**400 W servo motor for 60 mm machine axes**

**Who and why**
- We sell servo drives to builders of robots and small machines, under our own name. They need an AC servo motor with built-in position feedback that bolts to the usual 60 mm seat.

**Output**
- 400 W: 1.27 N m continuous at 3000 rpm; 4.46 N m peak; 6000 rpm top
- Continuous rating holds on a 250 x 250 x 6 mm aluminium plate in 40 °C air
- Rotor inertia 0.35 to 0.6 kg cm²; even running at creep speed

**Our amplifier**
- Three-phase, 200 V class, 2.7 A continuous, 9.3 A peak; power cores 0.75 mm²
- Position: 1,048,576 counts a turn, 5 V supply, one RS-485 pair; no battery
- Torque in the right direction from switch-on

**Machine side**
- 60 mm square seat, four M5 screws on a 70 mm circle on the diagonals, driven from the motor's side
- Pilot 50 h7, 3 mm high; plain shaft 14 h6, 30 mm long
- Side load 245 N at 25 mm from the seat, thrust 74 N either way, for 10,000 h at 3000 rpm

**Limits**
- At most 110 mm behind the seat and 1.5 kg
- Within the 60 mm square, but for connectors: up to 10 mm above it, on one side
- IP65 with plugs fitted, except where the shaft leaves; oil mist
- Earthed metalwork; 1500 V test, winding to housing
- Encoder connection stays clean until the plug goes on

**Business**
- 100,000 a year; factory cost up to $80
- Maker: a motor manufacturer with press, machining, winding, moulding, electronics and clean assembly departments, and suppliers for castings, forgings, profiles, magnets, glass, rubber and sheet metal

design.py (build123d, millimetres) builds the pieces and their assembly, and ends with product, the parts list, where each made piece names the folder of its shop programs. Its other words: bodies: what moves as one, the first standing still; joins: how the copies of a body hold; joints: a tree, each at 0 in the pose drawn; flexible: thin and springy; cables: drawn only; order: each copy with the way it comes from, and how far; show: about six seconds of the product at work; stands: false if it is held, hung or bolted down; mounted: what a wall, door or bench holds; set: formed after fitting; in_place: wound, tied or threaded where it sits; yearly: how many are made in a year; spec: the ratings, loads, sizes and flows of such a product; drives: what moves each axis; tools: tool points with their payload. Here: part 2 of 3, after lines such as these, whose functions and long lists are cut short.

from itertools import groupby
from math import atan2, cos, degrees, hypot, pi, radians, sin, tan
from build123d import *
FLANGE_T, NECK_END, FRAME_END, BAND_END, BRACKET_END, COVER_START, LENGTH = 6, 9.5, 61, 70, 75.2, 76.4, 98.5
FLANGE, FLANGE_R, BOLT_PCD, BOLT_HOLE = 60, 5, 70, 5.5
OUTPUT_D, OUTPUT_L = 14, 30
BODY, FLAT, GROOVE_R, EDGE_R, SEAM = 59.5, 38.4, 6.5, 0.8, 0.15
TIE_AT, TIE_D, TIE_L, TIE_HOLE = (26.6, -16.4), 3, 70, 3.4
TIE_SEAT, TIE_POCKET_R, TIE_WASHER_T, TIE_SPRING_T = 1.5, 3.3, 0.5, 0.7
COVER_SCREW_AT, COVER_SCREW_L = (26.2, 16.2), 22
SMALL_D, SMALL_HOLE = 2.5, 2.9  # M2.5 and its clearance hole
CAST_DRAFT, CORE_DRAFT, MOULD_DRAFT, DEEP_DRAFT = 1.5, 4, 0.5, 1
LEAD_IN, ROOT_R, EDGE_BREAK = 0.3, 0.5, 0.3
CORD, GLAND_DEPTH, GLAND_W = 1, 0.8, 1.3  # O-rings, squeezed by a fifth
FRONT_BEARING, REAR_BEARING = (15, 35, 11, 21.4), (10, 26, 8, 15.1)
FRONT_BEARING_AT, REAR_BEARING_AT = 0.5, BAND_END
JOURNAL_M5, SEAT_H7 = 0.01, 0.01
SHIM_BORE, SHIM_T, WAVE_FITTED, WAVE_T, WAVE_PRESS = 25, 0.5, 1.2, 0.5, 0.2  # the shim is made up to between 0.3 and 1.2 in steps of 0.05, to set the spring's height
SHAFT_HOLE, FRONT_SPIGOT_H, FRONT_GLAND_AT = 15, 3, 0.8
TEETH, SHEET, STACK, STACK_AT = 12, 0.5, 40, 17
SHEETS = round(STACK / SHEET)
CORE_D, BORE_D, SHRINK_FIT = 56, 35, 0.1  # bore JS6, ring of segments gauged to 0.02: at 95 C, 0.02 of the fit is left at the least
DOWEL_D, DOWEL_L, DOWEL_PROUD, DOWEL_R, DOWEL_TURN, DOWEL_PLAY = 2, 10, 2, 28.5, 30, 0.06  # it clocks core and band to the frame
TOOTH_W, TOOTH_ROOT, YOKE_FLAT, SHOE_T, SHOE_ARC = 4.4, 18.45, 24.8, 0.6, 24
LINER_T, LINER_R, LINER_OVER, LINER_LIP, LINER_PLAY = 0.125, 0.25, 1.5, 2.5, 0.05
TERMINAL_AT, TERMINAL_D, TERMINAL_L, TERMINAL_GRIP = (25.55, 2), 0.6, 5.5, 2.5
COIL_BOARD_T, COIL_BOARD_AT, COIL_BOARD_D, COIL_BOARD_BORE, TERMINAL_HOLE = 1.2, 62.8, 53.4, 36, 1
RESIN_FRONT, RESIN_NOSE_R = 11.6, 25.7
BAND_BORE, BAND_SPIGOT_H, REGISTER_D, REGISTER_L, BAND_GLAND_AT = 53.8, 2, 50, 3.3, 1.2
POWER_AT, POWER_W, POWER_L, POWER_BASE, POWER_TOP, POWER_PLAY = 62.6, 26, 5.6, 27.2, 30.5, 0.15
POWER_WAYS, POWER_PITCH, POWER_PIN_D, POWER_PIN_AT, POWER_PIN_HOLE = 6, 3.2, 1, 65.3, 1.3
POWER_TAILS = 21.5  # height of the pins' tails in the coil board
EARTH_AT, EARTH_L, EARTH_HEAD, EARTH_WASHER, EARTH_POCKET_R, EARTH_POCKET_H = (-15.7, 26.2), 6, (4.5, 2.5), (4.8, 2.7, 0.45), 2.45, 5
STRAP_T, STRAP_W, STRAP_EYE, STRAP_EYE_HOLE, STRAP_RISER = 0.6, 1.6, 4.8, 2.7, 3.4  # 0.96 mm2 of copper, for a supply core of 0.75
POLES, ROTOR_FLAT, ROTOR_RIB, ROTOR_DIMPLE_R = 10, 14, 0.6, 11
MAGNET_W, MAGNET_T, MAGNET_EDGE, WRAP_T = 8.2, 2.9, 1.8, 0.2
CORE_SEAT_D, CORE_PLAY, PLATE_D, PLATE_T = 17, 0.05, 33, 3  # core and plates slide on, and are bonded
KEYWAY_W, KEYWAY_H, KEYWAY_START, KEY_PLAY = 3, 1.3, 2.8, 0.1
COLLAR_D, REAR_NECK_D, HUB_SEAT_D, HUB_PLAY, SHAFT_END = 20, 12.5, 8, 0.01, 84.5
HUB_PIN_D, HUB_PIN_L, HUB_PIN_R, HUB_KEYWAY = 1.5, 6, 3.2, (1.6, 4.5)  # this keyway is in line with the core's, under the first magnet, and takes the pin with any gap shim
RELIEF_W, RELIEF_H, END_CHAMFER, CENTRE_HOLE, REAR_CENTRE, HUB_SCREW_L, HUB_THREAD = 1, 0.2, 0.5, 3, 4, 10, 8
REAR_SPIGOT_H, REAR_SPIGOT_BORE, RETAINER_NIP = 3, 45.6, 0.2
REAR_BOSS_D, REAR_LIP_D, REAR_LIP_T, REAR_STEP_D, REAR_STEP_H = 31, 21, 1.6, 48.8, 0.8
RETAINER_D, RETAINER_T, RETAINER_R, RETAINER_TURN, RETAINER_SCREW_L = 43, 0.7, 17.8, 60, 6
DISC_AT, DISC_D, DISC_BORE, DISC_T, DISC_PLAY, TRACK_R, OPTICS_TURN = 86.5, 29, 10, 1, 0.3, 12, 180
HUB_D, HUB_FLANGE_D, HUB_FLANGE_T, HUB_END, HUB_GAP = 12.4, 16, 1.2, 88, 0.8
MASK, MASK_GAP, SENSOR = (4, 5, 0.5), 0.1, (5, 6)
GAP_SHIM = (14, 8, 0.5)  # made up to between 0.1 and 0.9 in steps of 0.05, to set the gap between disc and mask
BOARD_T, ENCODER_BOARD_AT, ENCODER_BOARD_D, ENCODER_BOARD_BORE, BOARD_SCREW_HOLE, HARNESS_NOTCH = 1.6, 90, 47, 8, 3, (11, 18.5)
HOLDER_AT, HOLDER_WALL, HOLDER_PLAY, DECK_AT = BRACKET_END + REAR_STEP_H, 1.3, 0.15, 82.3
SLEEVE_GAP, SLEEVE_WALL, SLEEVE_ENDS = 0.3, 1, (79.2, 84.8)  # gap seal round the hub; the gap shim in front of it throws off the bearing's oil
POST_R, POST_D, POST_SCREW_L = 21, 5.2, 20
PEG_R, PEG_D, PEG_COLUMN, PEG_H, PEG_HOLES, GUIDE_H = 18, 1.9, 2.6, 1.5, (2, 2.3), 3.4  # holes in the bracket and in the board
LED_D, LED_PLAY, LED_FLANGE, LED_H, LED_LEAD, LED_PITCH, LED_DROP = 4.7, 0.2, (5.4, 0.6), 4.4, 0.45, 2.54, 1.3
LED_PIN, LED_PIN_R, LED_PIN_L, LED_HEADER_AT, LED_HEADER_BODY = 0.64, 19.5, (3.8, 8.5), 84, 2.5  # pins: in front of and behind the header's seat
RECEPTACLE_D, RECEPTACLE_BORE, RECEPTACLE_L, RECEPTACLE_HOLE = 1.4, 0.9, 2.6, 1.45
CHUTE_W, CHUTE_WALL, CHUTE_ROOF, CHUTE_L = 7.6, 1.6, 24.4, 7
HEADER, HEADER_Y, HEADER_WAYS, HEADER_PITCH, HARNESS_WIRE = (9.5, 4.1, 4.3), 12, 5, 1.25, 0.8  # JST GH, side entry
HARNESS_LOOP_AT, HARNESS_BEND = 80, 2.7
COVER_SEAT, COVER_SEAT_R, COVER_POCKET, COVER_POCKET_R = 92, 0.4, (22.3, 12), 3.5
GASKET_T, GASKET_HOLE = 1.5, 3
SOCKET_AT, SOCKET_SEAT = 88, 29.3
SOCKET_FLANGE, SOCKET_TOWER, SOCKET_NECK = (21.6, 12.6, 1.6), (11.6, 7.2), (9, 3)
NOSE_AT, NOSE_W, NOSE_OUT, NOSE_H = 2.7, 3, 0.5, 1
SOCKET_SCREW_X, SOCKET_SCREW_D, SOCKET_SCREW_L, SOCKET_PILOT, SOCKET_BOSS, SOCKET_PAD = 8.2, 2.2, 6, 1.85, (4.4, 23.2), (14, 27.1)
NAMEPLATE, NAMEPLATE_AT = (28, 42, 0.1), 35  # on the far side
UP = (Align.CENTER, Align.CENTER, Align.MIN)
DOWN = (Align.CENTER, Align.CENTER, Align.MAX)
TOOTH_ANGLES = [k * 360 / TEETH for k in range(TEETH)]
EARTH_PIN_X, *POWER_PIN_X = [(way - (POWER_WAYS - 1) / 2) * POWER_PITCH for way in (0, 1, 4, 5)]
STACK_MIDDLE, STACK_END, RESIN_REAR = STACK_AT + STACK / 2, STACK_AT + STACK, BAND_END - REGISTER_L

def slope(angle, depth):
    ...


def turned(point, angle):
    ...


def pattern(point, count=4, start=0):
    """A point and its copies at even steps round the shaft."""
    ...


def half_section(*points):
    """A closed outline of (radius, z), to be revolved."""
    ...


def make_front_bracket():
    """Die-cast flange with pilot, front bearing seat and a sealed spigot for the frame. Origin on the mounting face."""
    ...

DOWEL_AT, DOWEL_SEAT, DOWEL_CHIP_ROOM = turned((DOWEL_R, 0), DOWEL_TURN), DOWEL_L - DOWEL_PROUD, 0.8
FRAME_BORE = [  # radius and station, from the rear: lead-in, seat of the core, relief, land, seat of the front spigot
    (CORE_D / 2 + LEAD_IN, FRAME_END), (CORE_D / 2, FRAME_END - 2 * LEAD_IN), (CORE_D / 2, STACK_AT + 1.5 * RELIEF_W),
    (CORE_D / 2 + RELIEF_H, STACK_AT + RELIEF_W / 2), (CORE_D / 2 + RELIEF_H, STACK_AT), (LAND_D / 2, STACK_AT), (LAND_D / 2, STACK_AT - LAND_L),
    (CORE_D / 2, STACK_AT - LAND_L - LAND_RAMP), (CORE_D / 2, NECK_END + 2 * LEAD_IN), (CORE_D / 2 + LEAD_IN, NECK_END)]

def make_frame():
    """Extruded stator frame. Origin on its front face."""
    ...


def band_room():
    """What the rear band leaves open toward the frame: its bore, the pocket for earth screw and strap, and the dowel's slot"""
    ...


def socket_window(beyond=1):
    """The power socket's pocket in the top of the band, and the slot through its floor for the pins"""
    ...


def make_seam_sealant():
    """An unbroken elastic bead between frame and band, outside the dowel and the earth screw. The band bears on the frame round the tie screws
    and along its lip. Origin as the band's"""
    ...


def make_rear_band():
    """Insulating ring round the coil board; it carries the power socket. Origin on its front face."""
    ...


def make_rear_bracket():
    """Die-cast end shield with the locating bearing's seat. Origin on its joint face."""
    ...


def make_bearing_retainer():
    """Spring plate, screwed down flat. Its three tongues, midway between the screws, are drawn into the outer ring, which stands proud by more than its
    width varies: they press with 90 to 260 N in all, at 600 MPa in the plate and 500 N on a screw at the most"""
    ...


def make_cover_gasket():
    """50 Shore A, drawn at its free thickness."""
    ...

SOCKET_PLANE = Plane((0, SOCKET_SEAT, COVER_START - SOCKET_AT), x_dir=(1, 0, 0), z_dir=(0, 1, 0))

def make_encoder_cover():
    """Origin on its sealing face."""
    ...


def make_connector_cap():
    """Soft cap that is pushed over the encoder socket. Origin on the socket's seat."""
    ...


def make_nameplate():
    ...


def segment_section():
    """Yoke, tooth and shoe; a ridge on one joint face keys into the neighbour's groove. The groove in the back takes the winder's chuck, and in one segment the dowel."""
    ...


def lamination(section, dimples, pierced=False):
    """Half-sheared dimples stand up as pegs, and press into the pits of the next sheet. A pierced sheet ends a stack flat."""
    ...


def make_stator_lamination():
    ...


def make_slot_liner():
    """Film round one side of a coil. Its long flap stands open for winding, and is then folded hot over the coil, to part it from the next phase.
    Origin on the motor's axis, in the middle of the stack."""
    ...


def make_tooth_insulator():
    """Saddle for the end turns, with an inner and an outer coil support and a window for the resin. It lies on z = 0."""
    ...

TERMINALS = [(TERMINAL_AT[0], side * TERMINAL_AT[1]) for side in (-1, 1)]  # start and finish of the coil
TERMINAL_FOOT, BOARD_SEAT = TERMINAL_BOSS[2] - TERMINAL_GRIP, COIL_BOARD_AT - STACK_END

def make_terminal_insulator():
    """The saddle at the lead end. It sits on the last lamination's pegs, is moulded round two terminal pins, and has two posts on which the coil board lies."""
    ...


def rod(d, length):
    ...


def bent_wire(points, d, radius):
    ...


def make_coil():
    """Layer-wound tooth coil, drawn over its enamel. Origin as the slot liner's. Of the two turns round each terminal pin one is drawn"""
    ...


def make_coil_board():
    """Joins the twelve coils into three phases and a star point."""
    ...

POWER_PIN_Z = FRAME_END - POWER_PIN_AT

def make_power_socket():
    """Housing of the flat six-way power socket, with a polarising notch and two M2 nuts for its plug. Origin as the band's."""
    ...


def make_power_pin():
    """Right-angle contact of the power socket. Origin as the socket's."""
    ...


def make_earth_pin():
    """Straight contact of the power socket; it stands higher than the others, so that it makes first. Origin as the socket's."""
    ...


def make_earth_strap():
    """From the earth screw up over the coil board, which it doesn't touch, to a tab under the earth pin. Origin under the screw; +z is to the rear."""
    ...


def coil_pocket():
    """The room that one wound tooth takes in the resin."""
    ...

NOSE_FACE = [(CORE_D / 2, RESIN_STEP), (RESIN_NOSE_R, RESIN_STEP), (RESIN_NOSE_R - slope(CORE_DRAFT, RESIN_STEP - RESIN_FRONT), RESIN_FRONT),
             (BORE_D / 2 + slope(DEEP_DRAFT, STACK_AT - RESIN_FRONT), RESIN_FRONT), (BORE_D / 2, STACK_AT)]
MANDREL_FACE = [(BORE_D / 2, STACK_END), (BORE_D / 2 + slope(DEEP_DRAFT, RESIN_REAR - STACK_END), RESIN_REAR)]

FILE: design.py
def band_filling():
    """The resin in the rear band: it beds the socket, and buries the pins and the earth screw. Origin as the band's."""
    core = CORE_D / 2
    with BuildPart() as filling:
        add([band_room(), socket_window()])
        revolve(half_section((0, BAND_SPIGOT_H), (core, BAND_SPIGOT_H), (core, 0), (BODY, 0), (BODY, -BODY), (0, -BODY)), mode=Mode.INTERSECT)
        split(bisect_by=Plane.ZX.offset(BODY / 2 - LEAD_IN), keep=Keep.BOTTOM)
        with Locations((0, POWER_BASE, FRAME_END - POWER_AT)):
            Box(POWER_W, POWER_TOP - POWER_BASE, POWER_L, align=(Align.CENTER, Align.MIN, Align.MAX), mode=Mode.SUBTRACT)
        with Locations([(x, 0) for x in POWER_PIN_X]):
            add(make_power_pin(), mode=Mode.SUBTRACT)
        with Locations((EARTH_PIN_X, POWER_TAILS, POWER_PIN_Z)):
            Box(POWER_PIN_D, POWER_BASE - POWER_TAILS, POWER_PIN_D, align=(Align.CENTER, Align.MIN, Align.CENTER), mode=Mode.SUBTRACT)
        with Locations(Pos(*EARTH_AT) * Rot(180, 0, 0)):
            add(make_earth_strap(), mode=Mode.SUBTRACT)
            Cylinder(STRAP_EYE / 2, STRAP_T + EARTH_WASHER[2] + EARTH_HEAD[1], align=UP, mode=Mode.SUBTRACT)
        with Locations((*DOWEL_AT, -DOWEL_PROUD)):
            Cylinder(DOWEL_D / 2, DOWEL_L, align=UP, mode=Mode.SUBTRACT)
    return filling.part


def make_resin():
    """Filled epoxy, cast under vacuum round the end turns and the coil board, and through the slots. What soaks in between the turns is left off"""
    def ring(*points):
        return half_section(*[(r, STACK_MIDDLE - station) for r, station in points])

    core, band = CORE_D / 2, FRAME_END - BAND_SPIGOT_H
    with BuildPart() as resin:
        with Locations((0, 0, STACK_MIDDLE - FRAME_END)):
            add(band_filling())
        revolve(ring((0, band), (core, band), (core, STACK_AT), *FRAME_BORE[5:8], *NOSE_FACE[:3], (0, RESIN_FRONT)))
        revolve(ring((0, RESIN_FRONT), *NOSE_FACE[3:], *MANDREL_FACE, (0, RESIN_REAR)), mode=Mode.SUBTRACT)
        with Locations((*DOWEL_AT, 0)):
            Cylinder(DOWEL_D / 2, band - STACK_MIDDLE, align=DOWN, mode=Mode.SUBTRACT)
        with BuildSketch():
            Circle(core)
            RegularPolygon(TOOTH_ROOT, TEETH, major_radius=False, rotation=180 / TEETH, mode=Mode.SUBTRACT)
            with PolarLocations(0, TEETH):
                add(segment_section())
        extrude(amount=STACK / 2, both=True, mode=Mode.SUBTRACT)
        with BuildSketch():
            RegularPolygon(YOKE_FLAT, TEETH, major_radius=False, rotation=180 / TEETH)
            RegularPolygon(TOOTH_ROOT, TEETH, major_radius=False, rotation=180 / TEETH, mode=Mode.SUBTRACT)
        extrude(amount=STACK / 2 + LINER_OVER, both=True, mode=Mode.SUBTRACT)
        with PolarLocations(0, TEETH):
            add(coil_pocket(), mode=Mode.SUBTRACT)
        with BuildSketch(Plane.XY.offset(STACK_MIDDLE - COIL_BOARD_AT)):
            Circle(COIL_BOARD_D / 2)
            Circle(COIL_BOARD_BORE / 2, mode=Mode.SUBTRACT)
        extrude(amount=-COIL_BOARD_T, mode=Mode.SUBTRACT)
    return resin.part


# ---------------------------------------------------------------- rotor but for the output end

COLLAR_AT, SEAT_AT, SEAT_END = FRONT_BEARING_AT + FRONT_BEARING[2], STACK_AT - PLATE_T, STACK_AT + STACK + PLATE_T
REAR_JOURNAL_END = REAR_BEARING_AT + REAR_BEARING[2] - 0.3
SHAFT_STEPS = [  # diameter, from z, to z
    (OUTPUT_D, OUTPUT_L, 0),
    (FRONT_BEARING[0] + JOURNAL_M5, 0, -COLLAR_AT),
    (COLLAR_D, -COLLAR_AT, -SEAT_AT),
    (CORE_SEAT_D - CORE_PLAY, -SEAT_AT, -SEAT_END - LEAD_IN),
    (REAR_NECK_D, -SEAT_END - LEAD_IN, -REAR_BEARING_AT),
    (REAR_BEARING[0] + JOURNAL_M5, -REAR_BEARING_AT, -REAR_JOURNAL_END),
    (HUB_SEAT_D - HUB_PLAY, -REAR_JOURNAL_END, -SHAFT_END)]
SHAFT_RELIEFS = [(1, -COLLAR_AT + RELIEF_W), (3, -SEAT_AT), (5, -REAR_BEARING_AT)]  # step, and the z at which its grinding relief begins
HUB_DRILL = 2.5


def make_shaft():
    """Origin in the plane of the mounting face."""
    with BuildPart() as shaft:
        revolve(half_section((0, OUTPUT_L), *[(d / 2, z) for d, *ends in SHAFT_STEPS for z in ends], (0, -SHAFT_END)))
        for k, (d, front, rear) in enumerate(SHAFT_STEPS):
            lead = [front] if k < 2 else [rear] if k > 2 else []
            for z in lead:
                edge = shaft.edges().filter_by(GeomType.CIRCLE).filter_by_position(Axis.Z, z, z).sort_by(SortBy.RADIUS)[-1]
                chamfer(edge, LEAD_IN if k else END_CHAMFER)
        for k, z in SHAFT_RELIEFS:
            r = SHAFT_STEPS[k][0] / 2
            revolve(half_section((r - RELIEF_H, z), (r + 0.1, z), (r + 0.1, z - RELIEF_W), (r - RELIEF_H, z - RELIEF_W)), mode=Mode.SUBTRACT)
        with BuildSketch(Plane.YZ.offset(CORE_SEAT_D / 2 - KEYWAY_H)):
            with Locations((0, -SEAT_AT - KEYWAY_START - (STACK + 2 * PLATE_T) / 2)):
                SlotCenterToCenter(STACK + 2 * PLATE_T, KEYWAY_W, rotation=90)
        extrude(amount=2 * KEYWAY_H, mode=Mode.SUBTRACT)
        with BuildSketch(Plane.YZ.offset(HUB_PIN_R - HUB_KEYWAY[0] / 2)):
            with Locations((0, -SHAFT_END)):
                SlotOverall(2 * HUB_KEYWAY[1], HUB_KEYWAY[0], rotation=90)
        extrude(amount=2 * HUB_KEYWAY[0], mode=Mode.SUBTRACT)
        # centres for grinding, and the hub screw's thread
        with Locations((0, 0, OUTPUT_L)):
            Cone(0, CENTRE_HOLE / 2, CENTRE_HOLE / 2 / tan(radians(30)), align=DOWN, mode=Mode.SUBTRACT)
        with Locations((0, 0, -SHAFT_END)):
            Cone(REAR_CENTRE / 2, 0, REAR_CENTRE / 2 / tan(radians(30)), align=UP, mode=Mode.SUBTRACT)
            Cylinder(TIE_D / 2, HUB_THREAD, align=UP, mode=Mode.SUBTRACT)
            Cylinder(HUB_DRILL / 2, HUB_THREAD + 1.5, align=UP, mode=Mode.SUBTRACT)
    return shaft.part


ROTOR_DIMPLES = pattern((ROTOR_DIMPLE_R, 0), POLES // 2, 360 / POLES)


def rotor_section():
    """Ten flats for the magnets, with a locating rib between them and a key for the shaft."""
    with BuildSketch() as section:
        RegularPolygon(ROTOR_FLAT, POLES, major_radius=False, rotation=180 / POLES)
        with PolarLocations(ROTOR_FLAT / cos(pi / POLES), POLES, 180 / POLES):
            RectangleRounded(2 * ROTOR_RIB, 0.8, 0.3)
        Circle(CORE_SEAT_D / 2, mode=Mode.SUBTRACT)
        with Locations((CORE_SEAT_D / 2 - KEYWAY_H + 0.2, 0)):
            RectangleRounded(3, KEYWAY_W - KEY_PLAY, 0.3, align=(Align.MIN, Align.CENTER))
    return section.sketch


def make_rotor_lamination():
    return lamination(rotor_section(), ROTOR_DIMPLES)


def make_rotor_end_lamination():
    return lamination(rotor_section(), ROTOR_DIMPLES, pierced=True)


def make_magnet():
    """Loaf-shaped, for low cogging. It lies on x = 0."""
    with BuildPart() as magnet:
        with BuildSketch():
            with BuildLine():
                Polyline((MAGNET_EDGE, -MAGNET_W / 2), (0, -MAGNET_W / 2), (0, MAGNET_W / 2), (MAGNET_EDGE, MAGNET_W / 2))
                ThreePointArc((MAGNET_EDGE, MAGNET_W / 2), (MAGNET_T, 0), (MAGNET_EDGE, -MAGNET_W / 2))
            make_face()
        extrude(amount=STACK)
    return magnet.part


def tube(outside, bore, length):
    with BuildPart() as part:
        Cylinder(outside / 2, length, align=UP)
        Hole(bore / 2)
    return part.part


def make_magnet_wrap():
    return tube(2 * (ROTOR_FLAT + MAGNET_T + WRAP_T), 2 * (ROTOR_FLAT + MAGNET_T), STACK)


def make_balance_plate():
    """Non-magnetic end plate. The dimples that the balancer drills differ from rotor to rotor and are left off"""
    with BuildPart() as plate:
        Cylinder(PLATE_D / 2, PLATE_T, align=UP)
        Hole(CORE_SEAT_D / 2)
    return plate.part


# ---------------------------------------------------------------- encoder

REAR_BEARING_END = REAR_BEARING_AT + REAR_BEARING[2]
HUB_AT = REAR_BEARING_END + GAP_SHIM[2]
HUB_SCREW_HOLE = 3.4


def make_encoder_hub():
    """Carries the disc, and clamps the rear bearing's inner ring through the gap shim. Its pin keys it to the shaft, and so to the magnets.
    Origin on that shim; +z is to the rear."""
    floor, disc, end = SHAFT_END + HUB_GAP - HUB_AT, DISC_AT - HUB_AT, HUB_END - HUB_AT
    bore, nose = HUB_SEAT_D / 2, (DISC_BORE - DISC_PLAY) / 2
    with BuildPart() as hub:
        revolve(half_section((bore + LEAD_IN, 0), (HUB_D / 2, 0), (HUB_D / 2, disc - HUB_FLANGE_T), (HUB_FLANGE_D / 2, disc - HUB_FLANGE_T),
                             (HUB_FLANGE_D / 2, disc), (nose, disc), (nose, end - LEAD_IN), (nose - LEAD_IN, end), (HUB_SCREW_HOLE / 2, end),
                             (HUB_SCREW_HOLE / 2, floor), (bore, floor), (bore, LEAD_IN)))
        with Locations((HUB_PIN_R, 0, floor)):
            Cylinder(HUB_PIN_D / 2, end - floor, align=UP, mode=Mode.SUBTRACT)
    return hub.part


def make_code_disc():
    """It has room on the hub's nose to be centred by its track. Its 2048 chrome lines, index mark and three pole tracks are left off"""
    return tube(DISC_D, DISC_BORE, DISC_T)


HOLDER_H, DECK = ENCODER_BOARD_AT - HOLDER_AT, DECK_AT - HOLDER_AT
HOLDER_BORE, SLEEVE_BORE = REAR_BOSS_D + HOLDER_PLAY, HUB_D + 2 * SLEEVE_GAP
TRACK, LED_HEADER_PLACE = (turned((r, 0), OPTICS_TURN) for r in (TRACK_R, LED_PIN_R))
LED_PINS = [turned((LED_PIN_R, side * LED_PITCH / 2), OPTICS_TURN) for side in (1, -1)]
LEAD_ROOM = (LED_PIN_R + 1.5, LED_PITCH + 3)  # how far out it reaches, and how wide


def holder_skirt_room():
    """Room under the holder: for the bracket's boss, the LED's leads, and the gasket under the harness chute."""
    with BuildPart() as room:
        with BuildSketch():
            Circle(HOLDER_BORE / 2 + slope(MOULD_DRAFT, DECK))
            Rectangle(*LEAD_ROOM, rotation=OPTICS_TURN, align=(Align.MIN, Align.CENTER))
        extrude(amount=DECK, taper=MOULD_DRAFT)
        fillet(room.edges().group_by(Axis.Z)[-1], ROOT_R)
        with BuildSketch(Plane.XY.offset(DECK)):
            Circle(SLEEVE_BORE / 2 + SLEEVE_WALL + 0.1)
        extrude(amount=SLEEVE_ENDS[0] - DECK_AT, taper=DEEP_DRAFT, mode=Mode.SUBTRACT)
        with BuildSketch():
            with Locations((0, -CHUTE_ROOF)):
                Rectangle(2 * CHUTE_W, 2 * CHUTE_WALL + 1)
        extrude(amount=GASKET_T, taper=CORE_DRAFT)
    return room.part


def post_holes():
    with BuildPart() as holes:
        with BuildSketch():
            with PolarLocations(POST_R, 3):
                Circle(SMALL_HOLE / 2 + slope(MOULD_DRAFT, HOLDER_H))
        extrude(amount=HOLDER_H, taper=MOULD_DRAFT)
    return holes.part


def peg(height):
    tip = PEG_D / 2 - slope(DEEP_DRAFT, height)
    with BuildPart() as part:
        revolve(half_section((0, 0), (PEG_D / 2, 0), (tip, height - LEAD_IN), (tip - LEAD_IN, height), (0, height)))
    return part.part


def make_optics_holder():
    """Dust shroud round the disc, with the LED's socket and three posts for the board. It stands on z = 0; +z is to the rear."""
    lean, deck_top, seat = slope(DEEP_DRAFT, HOLDER_H), DECK + HOLDER_WALL, LED_HEADER_AT - HOLDER_AT
    with BuildPart() as holder:
        with BuildSketch():
            Circle(HOLDER_BORE / 2 + HOLDER_WALL + lean)
            with PolarLocations(POST_R, 3):
                Circle(POST_D / 2 + lean)
                Rectangle(POST_R - HOLDER_BORE / 2, HOLDER_WALL + lean, align=(Align.MAX, Align.CENTER))
            with Locations((0, PEG_R)):
                Circle(PEG_COLUMN / 2 + lean)
        extrude(amount=HOLDER_H, taper=DEEP_DRAFT)
        # tower for the LED's header
        with BuildSketch():
            Rectangle(LEAD_ROOM[0] + HOLDER_WALL, LEAD_ROOM[1] + 2 * HOLDER_WALL, rotation=OPTICS_TURN, align=(Align.MIN, Align.CENTER))
        extrude(amount=seat + LED_HEADER_BODY, taper=MOULD_DRAFT)
        # chute in which the harness's loop rolls as the cover closes; its cheeks rise through the board's notch
        for start, foot, top in ((HOLDER_BORE / 2 - 1, 0, HOLDER_H), (HARNESS_NOTCH[1] + 1.5, HOLDER_H, HOLDER_H + GUIDE_H)):
            shrunk = slope(MOULD_DRAFT, foot)
            with BuildSketch(Plane.XY.offset(foot)):
                with Locations((0, shrunk - CHUTE_ROOF - HOLDER_WALL)), GridLocations(CHUTE_W + CHUTE_WALL, 0, 2, 1):
                    Rectangle(CHUTE_WALL - 2 * shrunk, CHUTE_ROOF + HOLDER_WALL - start, align=(Align.CENTER, Align.MIN))
            extrude(amount=top - foot, taper=MOULD_DRAFT)
        with BuildSketch():
            with Locations((0, -CHUTE_ROOF)):
                Rectangle(CHUTE_W + CHUTE_WALL, HOLDER_WALL, align=(Align.CENTER, Align.MAX))
        extrude(amount=CHUTE_L, taper=MOULD_DRAFT)
        chamfer(holder.edges().filter_by(Axis.X).filter_by_position(Axis.Z, CHUTE_L, CHUTE_L).sort_by(Axis.Y)[-1], 2 * LEAD_IN)
        add(holder_skirt_room(), mode=Mode.SUBTRACT)
        with BuildSketch(Plane.XY.offset(HOLDER_H)):
            Circle(HOLDER_BORE / 2)
        extrude(amount=deck_top - HOLDER_H, taper=MOULD_DRAFT, mode=Mode.SUBTRACT)
        fillet(holder.edges(Select.LAST).group_by(Axis.Z)[0], ROOT_R)
        with Locations((*TRACK, deck_top)):
            Cylinder(LED_D / 2 + HOLDER_WALL, 1.6, align=UP)
            Hole((LED_D + LED_PLAY) / 2)
        # sleeve that seals the optics from the bearing
        with Locations((0, 0, deck_top)):
            Cylinder(SLEEVE_BORE / 2 + SLEEVE_WALL, SLEEVE_ENDS[1] - HOLDER_AT - deck_top, align=UP)
        with BuildSketch(Plane.XY.offset(SLEEVE_ENDS[0] - HOLDER_AT)):
            Circle(SLEEVE_BORE / 2)
        extrude(amount=SLEEVE_ENDS[1] - SLEEVE_ENDS[0], taper=-MOULD_DRAFT, mode=Mode.SUBTRACT)
        with Locations(Pos(*LED_HEADER_PLACE, seat) * Rot(0, 0, OPTICS_TURN)):
            Box(LED_HEADER_BODY + 0.1, 2 * LED_PITCH + 0.1, LED_HEADER_BODY, align=UP, mode=Mode.SUBTRACT)
            Box(2 * LED_PIN, LED_PITCH + 2 * LED_PIN, seat - DECK, align=DOWN, mode=Mode.SUBTRACT)
        # one peg clocks it to the bracket; the other, with the cheeks, leads the board onto the LED's pins
        with Locations(Pos(0, PEG_R) * Rot(180, 0, 0)):
            add(peg(PEG_H))
        with Locations((0, PEG_R, HOLDER_H)):
            add(peg(GUIDE_H))
        add(post_holes(), mode=Mode.SUBTRACT)
    return holder.part


def make_led():
    """Infrared emitter in a TO-46 can with a collimating lens; its 12.7 leads are cropped to 10 and formed to lie on the header's pins.
    Origin on its flange's upper face."""
    under, out = -LED_FLANGE[1] - LED_DROP, LED_PIN_R - (LED_PIN + LED_LEAD) / 2 - TRACK_R
    with BuildPart() as led:
        Cylinder(LED_D / 2, LED_H - LED_FLANGE[1], align=UP)
        fillet(led.edges().sort_by(Axis.Z)[-1], 1.4)
        Cylinder(LED_FLANGE[0] / 2, LED_FLANGE[1], align=DOWN)
        with GridLocations(0, LED_PITCH, 1, 2):
            add(bent_wire([(0, 0, 0), (0, 0, under), (out, 0, under), (out, 0, -0.2)], LED_LEAD, LED_LEAD))
    return led.part


def make_led_header():
    """Body of a two-way pin header, pitch 2.54. It stands on z = 0."""
    with BuildPart() as header:
        Box(LED_HEADER_BODY, 2 * LED_PITCH, LED_HEADER_BODY, align=UP)
        with GridLocations(0, LED_PITCH, 1, 2):
            Box(LED_PIN, LED_PIN, LED_HEADER_BODY, align=UP, mode=Mode.SUBTRACT)
    return header.part


def make_led_header_pin():
    """Origin as its body's."""
    with BuildPart() as pin:
        with Locations((0, 0, -LED_PIN_L[0])):
            Box(LED_PIN, LED_PIN, sum(LED_PIN_L), align=UP)
        chamfer(pin.edges().group_by(Axis.Z)[-1], 0.2)
    return pin.part


def make_receptacle():
    """Spring socket for one of those pins, with a funnel at z = 0. Its spring clip is left off"""
    bore, outside = RECEPTACLE_BORE / 2, RECEPTACLE_D / 2
    with BuildPart() as receptacle:
        revolve(half_section((outside - 0.05, 0), (outside, 0), (outside, BOARD_T), (outside + 0.2, BOARD_T), (outside + 0.2, RECEPTACLE_L),
                             (bore, RECEPTACLE_L), (bore, 2 * LEAD_IN)))
    return receptacle.part


def block(size):
    with BuildPart() as part:
        Box(*size, align=UP)
    return part.part


SENSOR_AT = DISC_AT + DISC_T + MASK_GAP + MASK[2]


def make_mask():
    return block(MASK)


def make_photodiode_array():
    return block((*SENSOR, ENCODER_BOARD_AT - SENSOR_AT))


def make_encoder_board():
    """Its parts face the rear (+z); seen from there, the harness notch is at -y. The wide screw holes let the mask be lined up with the disc."""
    with BuildPart() as board:
        with BuildSketch():
            Circle(ENCODER_BOARD_D / 2)
            Circle(ENCODER_BOARD_BORE / 2, mode=Mode.SUBTRACT)
            with Locations((0, -HARNESS_NOTCH[1])):
                RectangleRounded(HARNESS_NOTCH[0], 10, 1.5, align=(Align.CENTER, Align.MAX), mode=Mode.SUBTRACT)
            with PolarLocations(POST_R, 3):
                Circle(BOARD_SCREW_HOLE / 2, mode=Mode.SUBTRACT)
            with Locations((0, PEG_R)):
                Circle(PEG_HOLES[1] / 2, mode=Mode.SUBTRACT)
            with Locations(LED_PINS):
                Circle(RECEPTACLE_HOLE / 2, mode=Mode.SUBTRACT)
        extrude(amount=BOARD_T)
    return board.part


PLUG, PLUG_IN, PLUG_FLOOR = (7.5, 5.7, 2.4), 3, 0.7
LATCH_W, LATCH_T, LATCH_GAP, BARB_H, BARB_L, BARB_AT = 2, 0.4, 0.4, 0.35, 0.8, 0.8  # the barb catches this far inside the header's mouth


def make_board_header():
    """It stands on z = 0 and opens toward -y. The latch's channel keys the plug."""
    with BuildPart() as header:
        Box(*HEADER, align=UP)
        with Locations((0, -HEADER[1] / 2, PLUG_FLOOR)):
            Box(PLUG[0], PLUG_IN, PLUG[2], align=(Align.CENTER, Align.MIN, Align.MIN), mode=Mode.SUBTRACT)
            Box(LATCH_W + 0.2, PLUG_IN, PLUG[2] + LATCH_GAP + LATCH_T, align=(Align.CENTER, Align.MIN, Align.MIN), mode=Mode.SUBTRACT)
            with Locations((0, BARB_AT - 0.05)):
                Box(LATCH_W + 0.2, BARB_L + 0.2, HEADER[2], align=(Align.CENTER, Align.MIN, Align.MIN), mode=Mode.SUBTRACT)
    return header.part


def make_harness_plug():
    """A finger presses its latch down to free it. Origin as the header's."""
    nose, barb, top = PLUG_IN - HEADER[1] / 2, BARB_AT - HEADER[1] / 2, PLUG_FLOOR + PLUG[2]
    tail, under, over = nose - PLUG[1], top + LATCH_GAP, top + LATCH_GAP + LATCH_T
    with BuildPart() as plug:
        with Locations((0, nose, PLUG_FLOOR)):
            Box(*PLUG, align=(Align.CENTER, Align.MAX, Align.MIN))
        with BuildSketch(Plane.YZ):
            Polygon((tail, top), (tail + LATCH_T, top), (tail + LATCH_T, under), (barb + BARB_L, under), (barb + BARB_L, over),
                    (barb, over + BARB_H), (barb, over), (tail, over), align=None)
        extrude(amount=LATCH_W / 2, both=True)
    return plug.part


def make_encoder_socket():
    """Flanged socket for 5 V, 0 V, the data pair and the shield. The plug's two latches catch under its noses. Origin under its flange."""
    side, height = SOCKET_TOWER
    with BuildPart() as socket:
        with BuildSketch():
            RectangleRounded(*SOCKET_FLANGE[:2], 5.5)
            with GridLocations(2 * SOCKET_SCREW_X, 0, 2, 1):
                Circle(1.2, mode=Mode.SUBTRACT)
        extrude(amount=SOCKET_FLANGE[2])
        with BuildSketch():
            RectangleRounded(side, side, 3.1)
        extrude(amount=height)
        with BuildSketch(Plane.YZ):
            with Locations((0, NOSE_AT)):
                Trapezoid(side + 2 * NOSE_OUT, NOSE_H, degrees(atan2(NOSE_H, NOSE_OUT)), align=(Align.CENTER, Align.MIN))
        extrude(amount=NOSE_W / 2, both=True)
        Cylinder(SOCKET_NECK[0] / 2, SOCKET_NECK[1], align=DOWN)
        with BuildSketch(Plane.XY.offset(height)):
            RectangleRounded(side - 2, side - 2, 2.1)
            with Locations((0, side / 2 - 1)):
                Rectangle(2, 2, mode=Mode.SUBTRACT)
        extrude(amount=SOCKET_FLANGE[2] - height, mode=Mode.SUBTRACT)
        with Locations((0, 0, SOCKET_FLANGE[2])), GridLocations(HEADER_PITCH, 0, HEADER_WAYS, 1):
            Box(0.5, 0.5, 4, align=UP)
    return socket.part


# ---------------------------------------------------------------- standard parts

def make_bearing_ring(bearing, inner):
    """The outer ring is drawn with both shields and, as one ring, the row of balls"""
    bore, outside, width, shoulder = bearing
    pitch, ball, lip = (bore + outside) / 4, 0.3 * (outside - bore), outside + bore - shoulder
    with BuildPart() as ring:
        add(tube(shoulder, bore, width) if inner else tube(outside, lip, width))
        chamfer(ring.edges().filter_by(GeomType.CIRCLE).group_by(SortBy.RADIUS)[0 if inner else -1], 0.3)
        with Locations((0, 0, width / 2)):
            Torus(pitch, ball / 2 + 0.03 * inner, mode=Mode.SUBTRACT if inner else Mode.ADD)
        if not inner:
            with Locations((0, 0, 0.4), (0, 0, width - 0.8)):
                add(tube(lip, shoulder + 0.4, 0.4))
    return ring.part


def make_wave_spring():
    """Three waves; free height 2.2, 100 N as fitted, so that the rated 74 N of thrust never lift the rotor off the rear bearing, which lasts
    20,000 h under both and the rated side load. Drawn a little into what it presses on."""
    rise = (WAVE_FITTED + WAVE_PRESS - WAVE_T) / 2
    with BuildPart() as spring:
        rims = [Edge.make_spline([(*turned((r, 0), a), rise * (1 - cos(radians(3 * a)))) for a in range(0, 360, 15)], periodic=True) for r in (14.2, 17.2)]
        extrude(Face.make_surface_from_curves(*rims), WAVE_T, dir=(0, 0, 1))
    return spring.part


def make_o_ring(bore):
    with BuildPart() as ring:
        Torus((bore + CORD) / 2, CORD / 2)
    return ring.part


def shank(d, length):
    tip = 0.12 * d
    return half_section((0, 0), (d / 2, 0), (d / 2, tip - length), (d / 2 - tip, -length), (0, -length))


def make_pan_screw(d, length, head, high):
    with BuildPart() as screw:
        Cylinder(head / 2, high, align=UP)
        fillet(screw.edges().sort_by(Axis.Z)[-1], 0.55 * high)
        revolve(shank(d, length))
        with BuildSketch(Plane.XY.offset(high)):
            Rectangle(d, d / 4)
            Rectangle(d / 4, d)
        extrude(amount=-0.6 * high, mode=Mode.SUBTRACT)
    return screw.part


def make_socket_screw(d, length, head, high, key):
    with BuildPart() as screw:
        Cylinder(head / 2, high, align=UP)
        chamfer(screw.edges().sort_by(Axis.Z)[-1], 0.08 * d)
        revolve(shank(d, length))
        with BuildSketch(Plane.XY.offset(high)):
            RegularPolygon(key / 2, 6, major_radius=False)
        extrude(amount=-0.55 * high, mode=Mode.SUBTRACT)
    return screw.part


# ---------------------------------------------------------------- assembly

MOTOR = Location(Plane((0, 0, FLANGE / 2), x_dir=(0, 1, 0), z_dir=(1, 0, 0)))


def at(back, place=(0, 0), turn=0):
    """So far behind the mounting face, facing forward."""
    return MOTOR * Pos(*place, -back) * Rot(0, 0, turn)


def reverse(back, place=(0, 0), turn=0):
    """The same, facing the rear."""
    return at(back, place, turn) * Rot(180, 0, 0)


def spot(back, x=0, y=0):
    return [-back, x, FLANGE / 2 + y]


ON_SOCKET = at(COVER_START) * Location(SOCKET_PLANE)
ON_HEADER = reverse(ENCODER_BOARD_AT + BOARD_T, (0, HEADER_Y))
SHEET_STATIONS = [STACK_AT + k * SHEET for k in range(SHEETS)]

TIE_HEAD, RETAINER_AT = BAND_END + TIE_SEAT, REAR_BEARING_AT + RETAINER_NIP

if __name__ == "__main__":
    stator_sheet, rotor_sheet = make_stator_lamination(), make_rotor_lamination()
    liner, insulator, terminal_insulator, coil = make_slot_liner(), make_tooth_insulator(), make_terminal_insulator(), make_coil()
    terminal_pin, power_pin, header_pin, receptacle = rod(TERMINAL_D, TERMINAL_L), make_power_pin(), make_led_header_pin(), make_receptacle()
    magnet, balance_plate = make_magnet(), make_balance_plate()
    tie_screw = make_socket_screw(TIE_D, TIE_L, 5.5, 2, 2)
    tie_washer, tie_spring = tube(6, 3.2, TIE_WASHER_T), tube(5.6, 3.1, TIE_SPRING_T)
    cover_screw, post_screw, retainer_screw = (make_pan_screw(SMALL_D, length, 5, 2.1) for length in (COVER_SCREW_L, POST_SCREW_L, RETAINER_SCREW_L))
    socket_screw = make_pan_screw(SOCKET_SCREW_D, SOCKET_SCREW_L, 3.9, 1.5)
    assembly = Compound(children=[
        at(0) * make_front_bracket(),  # Front bracket-1
        at(NECK_END) * make_frame(),  # Frame-1
        at(FRAME_END + DOWEL_PROUD, DOWEL_AT) * rod(DOWEL_D, DOWEL_L),  # Dowel-1
        at(FRAME_END) * make_rear_band(),  # Rear band-1
        at(FRAME_END) * make_seam_sealant(),  # Seam sealant-1
        at(BAND_END) * make_rear_bracket(),  # Rear bracket-1
        at(BRACKET_END) * make_cover_gasket(),  # Cover gasket-1
        at(COVER_START) * make_encoder_cover(),  # Encoder cover-1
        *[reverse(TIE_HEAD, p) * tie_washer for p in pattern(TIE_AT)],  # Tie washer
        *[reverse(TIE_HEAD + TIE_WASHER_T, p) * tie_spring for p in pattern(TIE_AT)],  # Tie spring washer
        *[reverse(TIE_HEAD + TIE_WASHER_T + TIE_SPRING_T, p) * tie_screw for p in pattern(TIE_AT)],  # Tie screw
        *[reverse(COVER_SEAT, p) * cover_screw for p in pattern(COVER_SCREW_AT)],  # Cover screw
        at(NECK_END + FRONT_GLAND_AT + GLAND_W / 2) * make_o_ring(CORE_D - 2 * CORD),  # Front O-ring-1
        at(BAND_END - BAND_GLAND_AT - GLAND_W / 2) * make_o_ring(REGISTER_D),  # Rear O-ring-1
        at(NAMEPLATE_AT, (BODY / 2, 0)) * Rot(0, 90, 0) * Rot(0, 0, 90) * make_nameplate(),  # Nameplate-1
        *[reverse(s, turn=a) * stator_sheet for a in TOOTH_ANGLES for s in SHEET_STATIONS],  # Stator lamination
        *[side(STACK_MIDDLE, turn=a) * liner for side in (at, reverse) for a in TOOTH_ANGLES],  # Slot liner
        *[at(STACK_AT, turn=a) * insulator for a in TOOTH_ANGLES],  # Tooth insulator
        *[reverse(STACK_END, turn=a) * terminal_insulator for a in TOOTH_ANGLES],  # Terminal insulator
        *[reverse(STACK_END + TERMINAL_FOOT, turned(p, a)) * terminal_pin for a in TOOTH_ANGLES for p in TERMINALS],  # Terminal pin
        *[at(STACK_MIDDLE, turn=a) * coil for a in TOOTH_ANGLES],  # Coil
        at(COIL_BOARD_AT + COIL_BOARD_T) * make_coil_board(),  # Coil board-1
        at(FRAME_END) * make_power_socket(),  # Power socket-1
        *[at(FRAME_END, (x, 0)) * power_pin for x in POWER_PIN_X],  # Power pin
        at(FRAME_END, (EARTH_PIN_X, 0)) * make_earth_pin(),  # Earth pin-1
        reverse(FRAME_END, EARTH_AT) * make_earth_strap(),  # Earth strap-1
        reverse(FRAME_END + STRAP_T, EARTH_AT) * tube(*EARTH_WASHER),  # Earth lock washer-1
        reverse(FRAME_END + STRAP_T + EARTH_WASHER[2], EARTH_AT) * make_socket_screw(SMALL_D, EARTH_L, *EARTH_HEAD, 2),  # Earth screw-1
        at(STACK_MIDDLE) * make_resin(),  # Resin-1
        at(0) * make_shaft(),  # Shaft-1
        *[at(s) * balance_plate for s in (STACK_AT, SEAT_END)],  # Balance plate
        *[reverse(s) * rotor_sheet for s in SHEET_STATIONS[:-1]],  # Rotor lamination
        reverse(SHEET_STATIONS[-1]) * make_rotor_end_lamination(),  # Rotor end lamination-1
        *[at(STACK_END, turned((ROTOR_FLAT, 0), a), a) * magnet for a in range(0, 360, 360 // POLES)],  # Magnet
        at(STACK_END) * make_magnet_wrap(),  # Magnet wrap-1
        at(COLLAR_AT) * make_bearing_ring(FRONT_BEARING, True),  # Front bearing inner ring-1
        at(COLLAR_AT) * make_bearing_ring(FRONT_BEARING, False),  # Front bearing outer ring-1
        at(FRONT_BEARING_AT) * tube(FRONT_BEARING[1] - 0.2, SHIM_BORE, SHIM_T),  # Shim-1
        at(FRONT_BEARING_AT - SHIM_T) * make_wave_spring(),  # Wave spring-1
        at(REAR_BEARING_END) * make_bearing_ring(REAR_BEARING, True),  # Rear bearing inner ring-1
        at(REAR_BEARING_END) * make_bearing_ring(REAR_BEARING, False),  # Rear bearing outer ring-1
        at(RETAINER_AT, turn=RETAINER_TURN) * make_bearing_retainer(),  # Bearing retainer-1
        *[at(RETAINER_AT - RETAINER_T, p) * retainer_screw for p in pattern((RETAINER_R, 0), 3, RETAINER_TURN)],  # Retainer screw
        reverse(REAR_BEARING_END) * tube(*GAP_SHIM),  # Gap shim-1
        reverse(HUB_AT) * make_encoder_hub(),  # Encoder hub-1
        at(HUB_END - 0.2, (HUB_PIN_R, 0)) * tube(HUB_PIN_D, 0.9, HUB_PIN_L),  # Hub pin-1
        reverse(DISC_AT) * make_code_disc(),  # Code disc-1
        reverse(HUB_END) * make_socket_screw(TIE_D, HUB_SCREW_L, 5.5, 3, 2.5),  # Hub screw-1
        reverse(HOLDER_AT) * make_optics_holder(),  # Optics holder-1
        reverse(DECK_AT, TRACK, OPTICS_TURN) * make_led(),  # LED-1
        reverse(LED_HEADER_AT, LED_HEADER_PLACE, OPTICS_TURN) * make_led_header(),  # LED header-1
        *[reverse(LED_HEADER_AT, p) * header_pin for p in LED_PINS],  # LED header pin
        *[reverse(ENCODER_BOARD_AT, p) * receptacle for p in LED_PINS],  # Pin receptacle
        reverse(SENSOR_AT - MASK[2], TRACK, OPTICS_TURN) * make_mask(),  # Mask-1
        reverse(SENSOR_AT, TRACK, OPTICS_TURN) * make_photodiode_array(),  # Photodiode array-1
        reverse(ENCODER_BOARD_AT) * make_encoder_board(),  # Encoder board-1
        *[reverse(ENCODER_BOARD_AT + BOARD_T, p) * post_screw for p in pattern((POST_R, 0), 3)],  # Board screw
        ON_HEADER * make_board_header(),  # Board header-1
        ON_HEADER * make_harness_plug(),  # Harness plug-1
        ON_SOCKET * Pos(0, 0, -GLAND_DEPTH / 2) * make_o_ring(SOCKET_NECK[0]),  # Socket O-ring-1
        ON_SOCKET * make_encoder_socket(),  # Encoder socket-1
        *[ON_SOCKET * Pos(x, 0, SOCKET_FLANGE[2]) * socket_screw for x in (-SOCKET_SCREW_X, SOCKET_SCREW_X)],  # Socket screw
        ON_SOCKET * make_connector_cap(),  # Connector cap-1
    ])


# ---------------------------------------------------------------- product

def copies(name, count):
    return [f"{name}-{k + 1}" for k in range(count)]


def put(names, way, travel):
    return {"put": [names] if isinstance(names, str) else names, "from": way, "travel": travel}


def stack(sheets):
    """The die stacks them: it presses each blank onto the one before, and parts the stacks by count."""
    return [{"put": sheets[:1]}, *[put(sheet, REAR, 2) for sheet in sheets[1:]]]


def interlocked(sheets):
    return [[a, b, "press"] for a, b in zip(sheets, sheets[1:])]


def moulded_terminals(k):
    """The pins stand in the mould, and the insulator is shot round them."""
    return {"group": f"terminals {k + 1}", "steps": [{"put": TERMINAL_PINS[2 * k:2 * k + 2]}, put(f"Terminal insulator-{k + 1}", FRONT, 8)]}


def wound_segment(k):
    return {"group": f"segment {k + 1}", "steps": [
        *stack(SEGMENTS[k]),
        put([f"Slot liner-{n}" for n in (k + 1, k + 1 + TEETH)], REAR, STACK + 5),
        put(f"Tooth insulator-{k + 1}", FRONT, 10),
        put(f"@terminals {k + 1}", REAR, 10),
        {"put": [f"Coil-{k + 1}"], "in_place": "wound"}]}  # its ends are stripped, wrapped and dip-soldered, and the liners folded shut


def made(folder, material, finish):
    return {"folder": folder, "material": material, "finish": finish}


def bought(name, material, finish, grams, **more):
    return {"bought": name, "material": material, "finish": finish, "grams": grams, **more}


def harness_wire(way, colour):
    """One core of the encoder socket's ribbon. Its loop is heat-set and rolls in the holder's chute, so that the cover lifts 30 mm and the plug can be reached."""
    x, plug = (way - (HEADER_WAYS - 1) / 2) * HEADER_PITCH, ENCODER_BOARD_AT + BOARD_T + PLUG_FLOOR + PLUG[2] / 2
    start, end = HEADER_Y + HEADER[1] / 2 - PLUG_IN + PLUG[1], SOCKET_SEAT - SOCKET_NECK[1]
    back = end - HARNESS_BEND
    course = [(plug, start, TOP), (ENCODER_BOARD_AT, start + plug - ENCODER_BOARD_AT, FRONT), (HARNESS_LOOP_AT, back - 2 * HARNESS_BEND, FRONT),
              (HARNESS_LOOP_AT - HARNESS_BEND, back - HARNESS_BEND, TOP), (HARNESS_LOOP_AT, back, REAR), (SOCKET_AT - HARNESS_BEND, back, REAR), (SOCKET_AT, end, TOP)]
    return {"d": HARNESS_WIRE, "finish": f"{colour} plastic", "through": [["stator", spot(station, x, y), heading] for station, y, heading in course]}


FRONT, REAR, TOP, FAR = [1, 0, 0], [-1, 0, 0], [0, 0, 1], [0, 1, 0]
PAINT, LAMINATION = "#141213 paint", "electrical steel M400-50A"
TIE_SET = "SEMS screw M3x70, low socket head DIN 7984, with captive spring washer and plain washer"
POWER_SOCKET = "flat right-angle motor power socket, 6-way, 250 V 10 A, 1 mm tellurium copper pins, IP65 mated"
PIN_HEADER = "pin header, 2-way, pitch 2.54, pins 12.3 long"
EARTH_SET = f"SEMS screw M2.5x{EARTH_L}, socket head ISO 4762, with captive serrated lock washer"
SEGMENTS = [copies("Stator lamination", TEETH * SHEETS)[k * SHEETS:(k + 1) * SHEETS] for k in range(TEETH)]
ROTOR_CORE = [*copies("Rotor lamination", SHEETS - 1), "Rotor end lamination-1"]
TERMINAL_PINS, POWER_PINS, HEADER_PINS = copies("Terminal pin", 2 * TEETH), copies("Power pin", len(POWER_PIN_X)), copies("LED header pin", 2)

product = {
    "name": "AC servo motor 400 W, 60 mm flange",
    "yearly": 100000,
    "pieces": {
        "Front bracket": made("front_bracket", "aluminium A380", PAINT),
        "Frame": made("frame", "aluminium 6063-T6", "#0e0e10 paint"),
        "Rear band": made("rear_band", "bakelite", "#19191a plastic"),  # a glass-filled thermoset (BMC)
        "Rear bracket": made("rear_bracket", "aluminium A380", PAINT),
        "Cover gasket": made("cover_gasket", "rubber NBR", "#2a2a2e rubber"),
        "Encoder cover": made("encoder_cover", "PBT-GF30 V0", "#141213 plastic"),
        "Connector cap": made("connector_cap", "TPE", "#08080a plastic"),
        "Nameplate": made("nameplate", "PET", "#c4c6c8 plastic"),
        "Stator lamination": made("stator_lamination", LAMINATION, "steel"),
        "Slot liner": {**made("slot_liner", "PET", "#efe9d8 plastic"), "set": True},
        "Tooth insulator": made("tooth_insulator", "PBT-GF30 V0", "#e8e2cf plastic"),
        "Terminal insulator": made("terminal_insulator", "PBT-GF30 V0", "#e8e2cf plastic"),
        "Coil": {**made("coil", "copper", "copper"), "flexible": True},  # a thin wire, until the resin sets it
        "Coil board": made("coil_board", "FR4", "green plastic"),
        "Earth strap": made("earth_strap", "copper", "tin"),
        "Shaft": made("shaft", "steel C45", "steel"),
        "Balance plate": made("balance_plate", "brass C260", "brass"),
        "Rotor lamination": made("rotor_lamination", LAMINATION, "steel"),
        "Rotor end lamination": made("rotor_end_lamination", LAMINATION, "steel"),
        "Bearing retainer": {**made("bearing_retainer", "spring steel", "blackened steel"), "flexible": True},
        "Encoder hub": made("encoder_hub", "aluminium 6061-T6", "aluminium"),
        "Optics holder": made("optics_holder", "PPS-GF40", "black plastic"),
        "Encoder board": made("encoder_board", "FR4", "green plastic"),
        "Tie screw": bought(TIE_SET, "steel", "blackened steel", 4.2, threads=[{"male": True, "d": TIE_D, "pitch": 0.5, "from": [0, 0, 18 - TIE_L], "to": [0, 0, -TIE_L]}]),
        "Tie spring washer": bought(TIE_SET, "spring steel", "blackened steel", 0.1),
        "Tie washer": bought(TIE_SET, "steel", "zinc steel", 0.1),
        "Cover screw": {"bought": f"ISO7045 M2.5x{COVER_SCREW_L}", "finish": "blackened steel"},
        "Board screw": {"bought": f"ISO7045 M2.5x{POST_SCREW_L}"},
        "Retainer screw": {"bought": f"ISO7045 M2.5x{RETAINER_SCREW_L}"},
        "Earth screw": bought(EARTH_SET, "steel", "zinc steel", 0.5, threads=[{"male": True, "d": SMALL_D, "pitch": 0.45, "from": [0, 0, 0], "to": [0, 0, -EARTH_L]}]),
        "Earth lock washer": bought(EARTH_SET, "spring steel", "zinc steel", 0.04),
        "Dowel": {"bought": f"ISO2338 {DOWEL_D}x{DOWEL_L}"},
        "Hub pin": bought(f"spring pin ISO 8752 {HUB_PIN_D}x{HUB_PIN_L}", "spring steel", "blackened steel", 0.05),
        "Hub screw": {"bought": f"ISO4762 M3x{HUB_SCREW_L}"},
        "Socket screw": bought(f"thread-forming screw for plastics, blunt, pan head {SOCKET_SCREW_D}x{SOCKET_SCREW_L}", "steel", "zinc steel", 0.2,
                               threads=[{"male": True, "d": SOCKET_SCREW_D, "pitch": -0.98, "from": [0, 0, 0], "to": [0, 0, -SOCKET_SCREW_L]}]),
        "Front O-ring": {"bought": f"ORING {CORE_D - 2 * CORD}x{CORD}", "material": "rubber NBR"},
        "Rear O-ring": {"bought": f"ORING {REGISTER_D}x{CORD}", "material": "rubber NBR"},
        "Socket O-ring": {"bought": f"ORING {SOCKET_NECK[0]}x{CORD}", "material": "rubber NBR"},
        "Front bearing inner ring": {"bought": "BEARING 6202"},
        "Front bearing outer ring": {"bought": "BEARING 6202"},
        "Rear bearing inner ring": {"bought": "BEARING 6000"},
        "Rear bearing outer ring": {"bought": "BEARING 6000"},
        "Shim": bought("shim ring DIN 988 25x35x0.5, from a graded set", "spring steel", "steel", 1.8),
        "Gap shim": bought("shim ring DIN 988 8x14x0.5, from a graded set", "spring steel", "steel", 0.4),
        "Wave spring": bought("wave spring washer for a 6202 bearing, free height 2.2, 100 N at 1.2", "spring steel", "blackened steel", 1.1, flexible=True),
        "Magnet": bought("sintered NdFeB loaf magnet N48SH 40x8.2x2.9", "NdFeB", "nickel", 6.3),
        "Magnet wrap": bought("epoxy glass banding tape 0.2", "glass fibre", "#c9b879 plastic", 1.6),
        "Resin": bought("filled epoxy resin for vacuum potting, class F", "epoxy resin", "#2b2622 plastic", 27),
        "Seam sealant": bought("elastic liquid gasket, polyurethane, free of silicone", "polyurethane rubber", "#2a2a2e rubber", 0.1),
        "Terminal pin": bought(f"tinned coil former pin {TERMINAL_D}x{TERMINAL_L}", "phosphor bronze", "tin", 0.014),
        "Power socket": bought(POWER_SOCKET, "PBT-GF30 V0", "black plastic", 0.9),
        "Power pin": bought(POWER_SOCKET, "copper", "gold", 0.07),
        "Earth pin": bought(POWER_SOCKET, "copper", "gold", 0.06),
        "Code disc": bought("chrome-on-glass encoder disc 29x10x1, 2048 lines, index and tracks for 10 poles", "glass", "clear", 1.5),
        "Mask": bought("chrome-on-glass encoder reticle for 2048 lines", "glass", "chrome", 0.03),
        "Photodiode array": bought("encoder photodiode array with amplifiers, sine, cosine, index and U V W, 3.3 V 10 mA", "epoxy", "black plastic", 0.1),
        "LED": bought("infrared encoder LED 850 nm, TO-46 with lens, 1.5 V 20 mA", "steel", "gold", 0.3),
        "LED header": bought(PIN_HEADER, "PBT-GF30 V0", "black plastic", 0.04),
        "LED header pin": bought(PIN_HEADER, "brass", "gold", 0.04),
        "Pin receptacle": bought("open-ended pin receptacle for a 0.64 square pin", "brass", "gold", 0.03),
        "Board header": bought("JST GH 5-way side-entry header", "PA6", "#efe9d8 plastic", 0.2),
        "Harness plug": bought("JST GH 5-way plug", "PA6", "white plastic", 0.1),
        "Encoder socket": bought("flanged encoder socket with ribbon lead, 5-way, for a latching plug, 30 V 1 A, IP65 mated", "PBT-GF30 V0", "black plastic", 2),
    },
    "bodies": {
        "stator": ["Front bracket-1"],
        "rotor": ["Shaft-1", *copies("Balance plate", 2), *ROTOR_CORE, *copies("Magnet", POLES), "Magnet wrap-1",
                  "Front bearing inner ring-1", "Rear bearing inner ring-1", "Gap shim-1", "Encoder hub-1", "Hub pin-1", "Code disc-1", "Hub screw-1"],
    },
    "joins": [
        *[join for sheets in (*SEGMENTS, ROTOR_CORE) for join in interlocked(sheets)],
        # liners and insulators get no glue of their own: the coil traps them and the resin bonds them
        *[[name, f"Coil-{k % TEETH + 1}", "glue"] for k, name in enumerate(copies("Slot liner", 2 * TEETH))],
        *[[f"{name} insulator-{k + 1}", sheets[end], "glue"] for name, end in (("Tooth", 0), ("Terminal", -1)) for k, sheets in enumerate(SEGMENTS)],
        *[[f"{name}-{k // 2 + 1}", pin, how] for k, pin in enumerate(TERMINAL_PINS) for name, how in (("Terminal insulator", "overmould"), ("Coil", "solder"))],
        *[[name, "Coil board-1", "solder"] for name in (*TERMINAL_PINS, *POWER_PINS)],
        ["Earth pin-1", "Earth strap-1", "weld"],
        *[["Seam sealant-1", name, "glue"] for name in ("Frame-1", "Rear band-1")],
        *[["Resin-1", name, "glue"] for name in ("Frame-1", "Rear band-1", "Coil board-1", "Power socket-1", *[sheets[0] for sheets in SEGMENTS])],
        ["Nameplate-1", "Frame-1", "glue"],
        *[[name, "Shaft-1", "press"] for name in ("Front bearing inner ring-1", "Rear bearing inner ring-1")],
        # retaining compound, which also takes the play out of the core's key
        *[[name, "Shaft-1", "glue"] for name in (*copies("Balance plate", 2), *ROTOR_CORE)],
        *[[name, other, "glue"] for name in copies("Magnet", POLES) for other in ("Balance plate-1", "Magnet wrap-1")],
        ["Hub pin-1", "Encoder hub-1", "press"],
        ["Code disc-1", "Encoder hub-1", "glue"],
        # a thread lock that a driver undoes
        ["Hub screw-1", "Shaft-1", "glue"],
        *[[name, "Rear bracket-1", "glue"] for name in (*copies("Retainer screw", 3), *copies("Board screw", 3), *copies("Cover screw", 4))],
        *[[name, "Optics holder-1", "glue"] for name in ("LED-1", "LED header-1")],
        *[["LED-1", pin, "solder"] for pin in HEADER_PINS],
        ["Mask-1", "Photodiode array-1", "glue"],
        *[[name, "Encoder board-1", "solder"] for name in (*copies("Pin receptacle", 2), "Photodiode array-1", "Board header-1")],
        ["Harness plug-1", "Board header-1", "snap"],
        ["Connector cap-1", "Encoder socket-1", "press"],
    ],
    "joints": [{"name": "shaft", "type": "hinge", "on": "stator", "moves": "rotor", "at": spot(0), "axis": FRONT}],
    "drives": [{"joint": "shaft", "by": ["Coil-1", "Magnet-1"], "rated": 1.27, "peak": 4.46, "speed": 36000, "brake": False}],
    "tools": [{"on": "Shaft-1", "at": spot(5 - OUTPUT_L), "payload_kg": 25}],
    # Supply, all from the amplifier in its cabinet, which also has the fuses and the overload trip, takes the stop button and cuts the torque:
    # - 200 V three-phase, 2.7 A rated and 9.3 A peak: power socket U V W -> coil board -> terminal pins -> twelve coils in star; earth pin, welded to the earth strap -> frame,
    #   and on through bare faces and the tie screws to both brackets
    # - 5 V, about 100 mA: encoder socket -> harness (red, black) -> encoder board -> pin header -> LED, and through its 3.3 V regulator to the array and the chips
    # - position on one RS-485 pair (blue, white), with a TVS array at the board's header, and the cable's shield (green). This version has no brake, fan or temperature sensor
    "cables": [harness_wire(way, colour) for way, colour in enumerate(("red", "black", "blue", "white", "green"))],
    "order": [
        *[group(k) for k in range(TEETH) for group in (moulded_terminals, wound_segment)],
        {"group": "ring", "steps": [{"put": ["@segment 1"]}, *[put(f"@segment {k + 1}", REAR, 60) for k in range(1, TEETH)]]},
        {"group": "band", "steps": [
            {"put": ["Rear band-1"]},
            put(["Power socket-1", "Earth pin-1", *POWER_PINS], TOP, 15),
            {"put": ["Seam sealant-1"], "in_place": "poured"}]},
        {"group": "wound stator", "steps": [
            {"put": ["Frame-1"]},
            put("Dowel-1", REAR, 15),
            put("@ring", REAR, 60),  # along the dowel and onto the land, with the frame at 180 C
            put("Coil board-1", REAR, 15),  # soldered while all its joints lie open
            put("Earth strap-1", REAR, 15),
            put(["Earth screw-1", "Earth lock washer-1"], REAR, 15),  # 0.5 N m
            put("@band", REAR, 20),  # its pins are soldered and laser-welded through its register; the earth path is then tried at 25 A
            {"put": ["Resin-1"], "in_place": "poured"},  # under vacuum, between a nose mould and a mandrel that centres the band on the core; then tried at 1500 V
            put("Rear O-ring-1", REAR, 8)]},
        {"group": "rotor core", "steps": stack(ROTOR_CORE)},
        {"group": "built rotor", "steps": [
            {"put": ["Shaft-1"]},
            put("Balance plate-1", REAR, 80),
            put("@rotor core", REAR, 80),
            put(copies("Magnet", POLES), REAR, 75),
            put("Balance plate-2", REAR, 40),
            {"put": ["Magnet wrap-1"], "in_place": "wound"},
            put(["Front bearing inner ring-1", "Front bearing outer ring-1"], FRONT, 50)]},
        {"group": "end shield", "steps": [  # it is pressed on by its bearing's inner ring, through the lip's opening
            {"put": ["Rear bracket-1"]},
            put(["Rear bearing inner ring-1", "Rear bearing outer ring-1"], FRONT, 15),
            put("Bearing retainer-1", FRONT, 10),
            put(copies("Retainer screw", 3), FRONT, 12)]},  # 0.4 N m
        {"group": "optics", "steps": [{"put": ["Optics holder-1"]}, put(["LED header-1", *HEADER_PINS], REAR, 15), put("LED-1", FRONT, 20)]},
        {"group": "encoder board", "steps": [
            {"put": ["Encoder board-1"]}, put(["Board header-1", *copies("Pin receptacle", 2)], REAR, 8), put("Photodiode array-1", FRONT, 8), put("Mask-1", FRONT, 8)]},
        {"group": "hub", "steps": [{"put": ["Encoder hub-1"]}, put("Hub pin-1", REAR, 8)]},
        {"group": "cover", "steps": [
            {"put": ["Encoder cover-1"]}, put("Socket O-ring-1", TOP, 8), put("Encoder socket-1", TOP, 10), put(copies("Socket screw", 2), TOP, 15)]},
        {"put": ["Front bracket-1"]},
        put("Front O-ring-1", REAR, 8),
        put("Wave spring-1", REAR, 20),
        # Made up for each motor, so that the spring stands at its fitted height: front bracket, built rotor, wound stator and end shield are gauged
        # within 0.005, with both bearings pushed to the end of their play, and stay together as a set
        put("Shim-1", REAR, 20),
        put("@built rotor", REAR, 50),
        put("@wound stator", REAR, 85),
        # The output end stands on an anvil under the nest, so the press force, 3 kN at the most, runs down the shaft, and the front bearing feels only its spring
        put("@end shield", REAR, 25),
        *[put([f"{name}-{k}" for name in ("Tie screw", "Tie spring washer", "Tie washer")], REAR, TIE_L + 10) for k in range(1, 5)],
        put("Cover gasket-1", REAR, 25),
        # Made up for each motor from five heights, each gauged within 0.005: the bearing's inner ring over the bracket's step, the hub's disc seat,
        # the disc, the holder's posts, and the mask over its board. Hub, disc, holder and board then stay with that motor
        put("Gap shim-1", REAR, 20),
        put("@optics", REAR, 20),
        put("@hub", REAR, 20),
        put("Hub screw-1", REAR, 20),  # 1 N m, with the shaft held by its output end
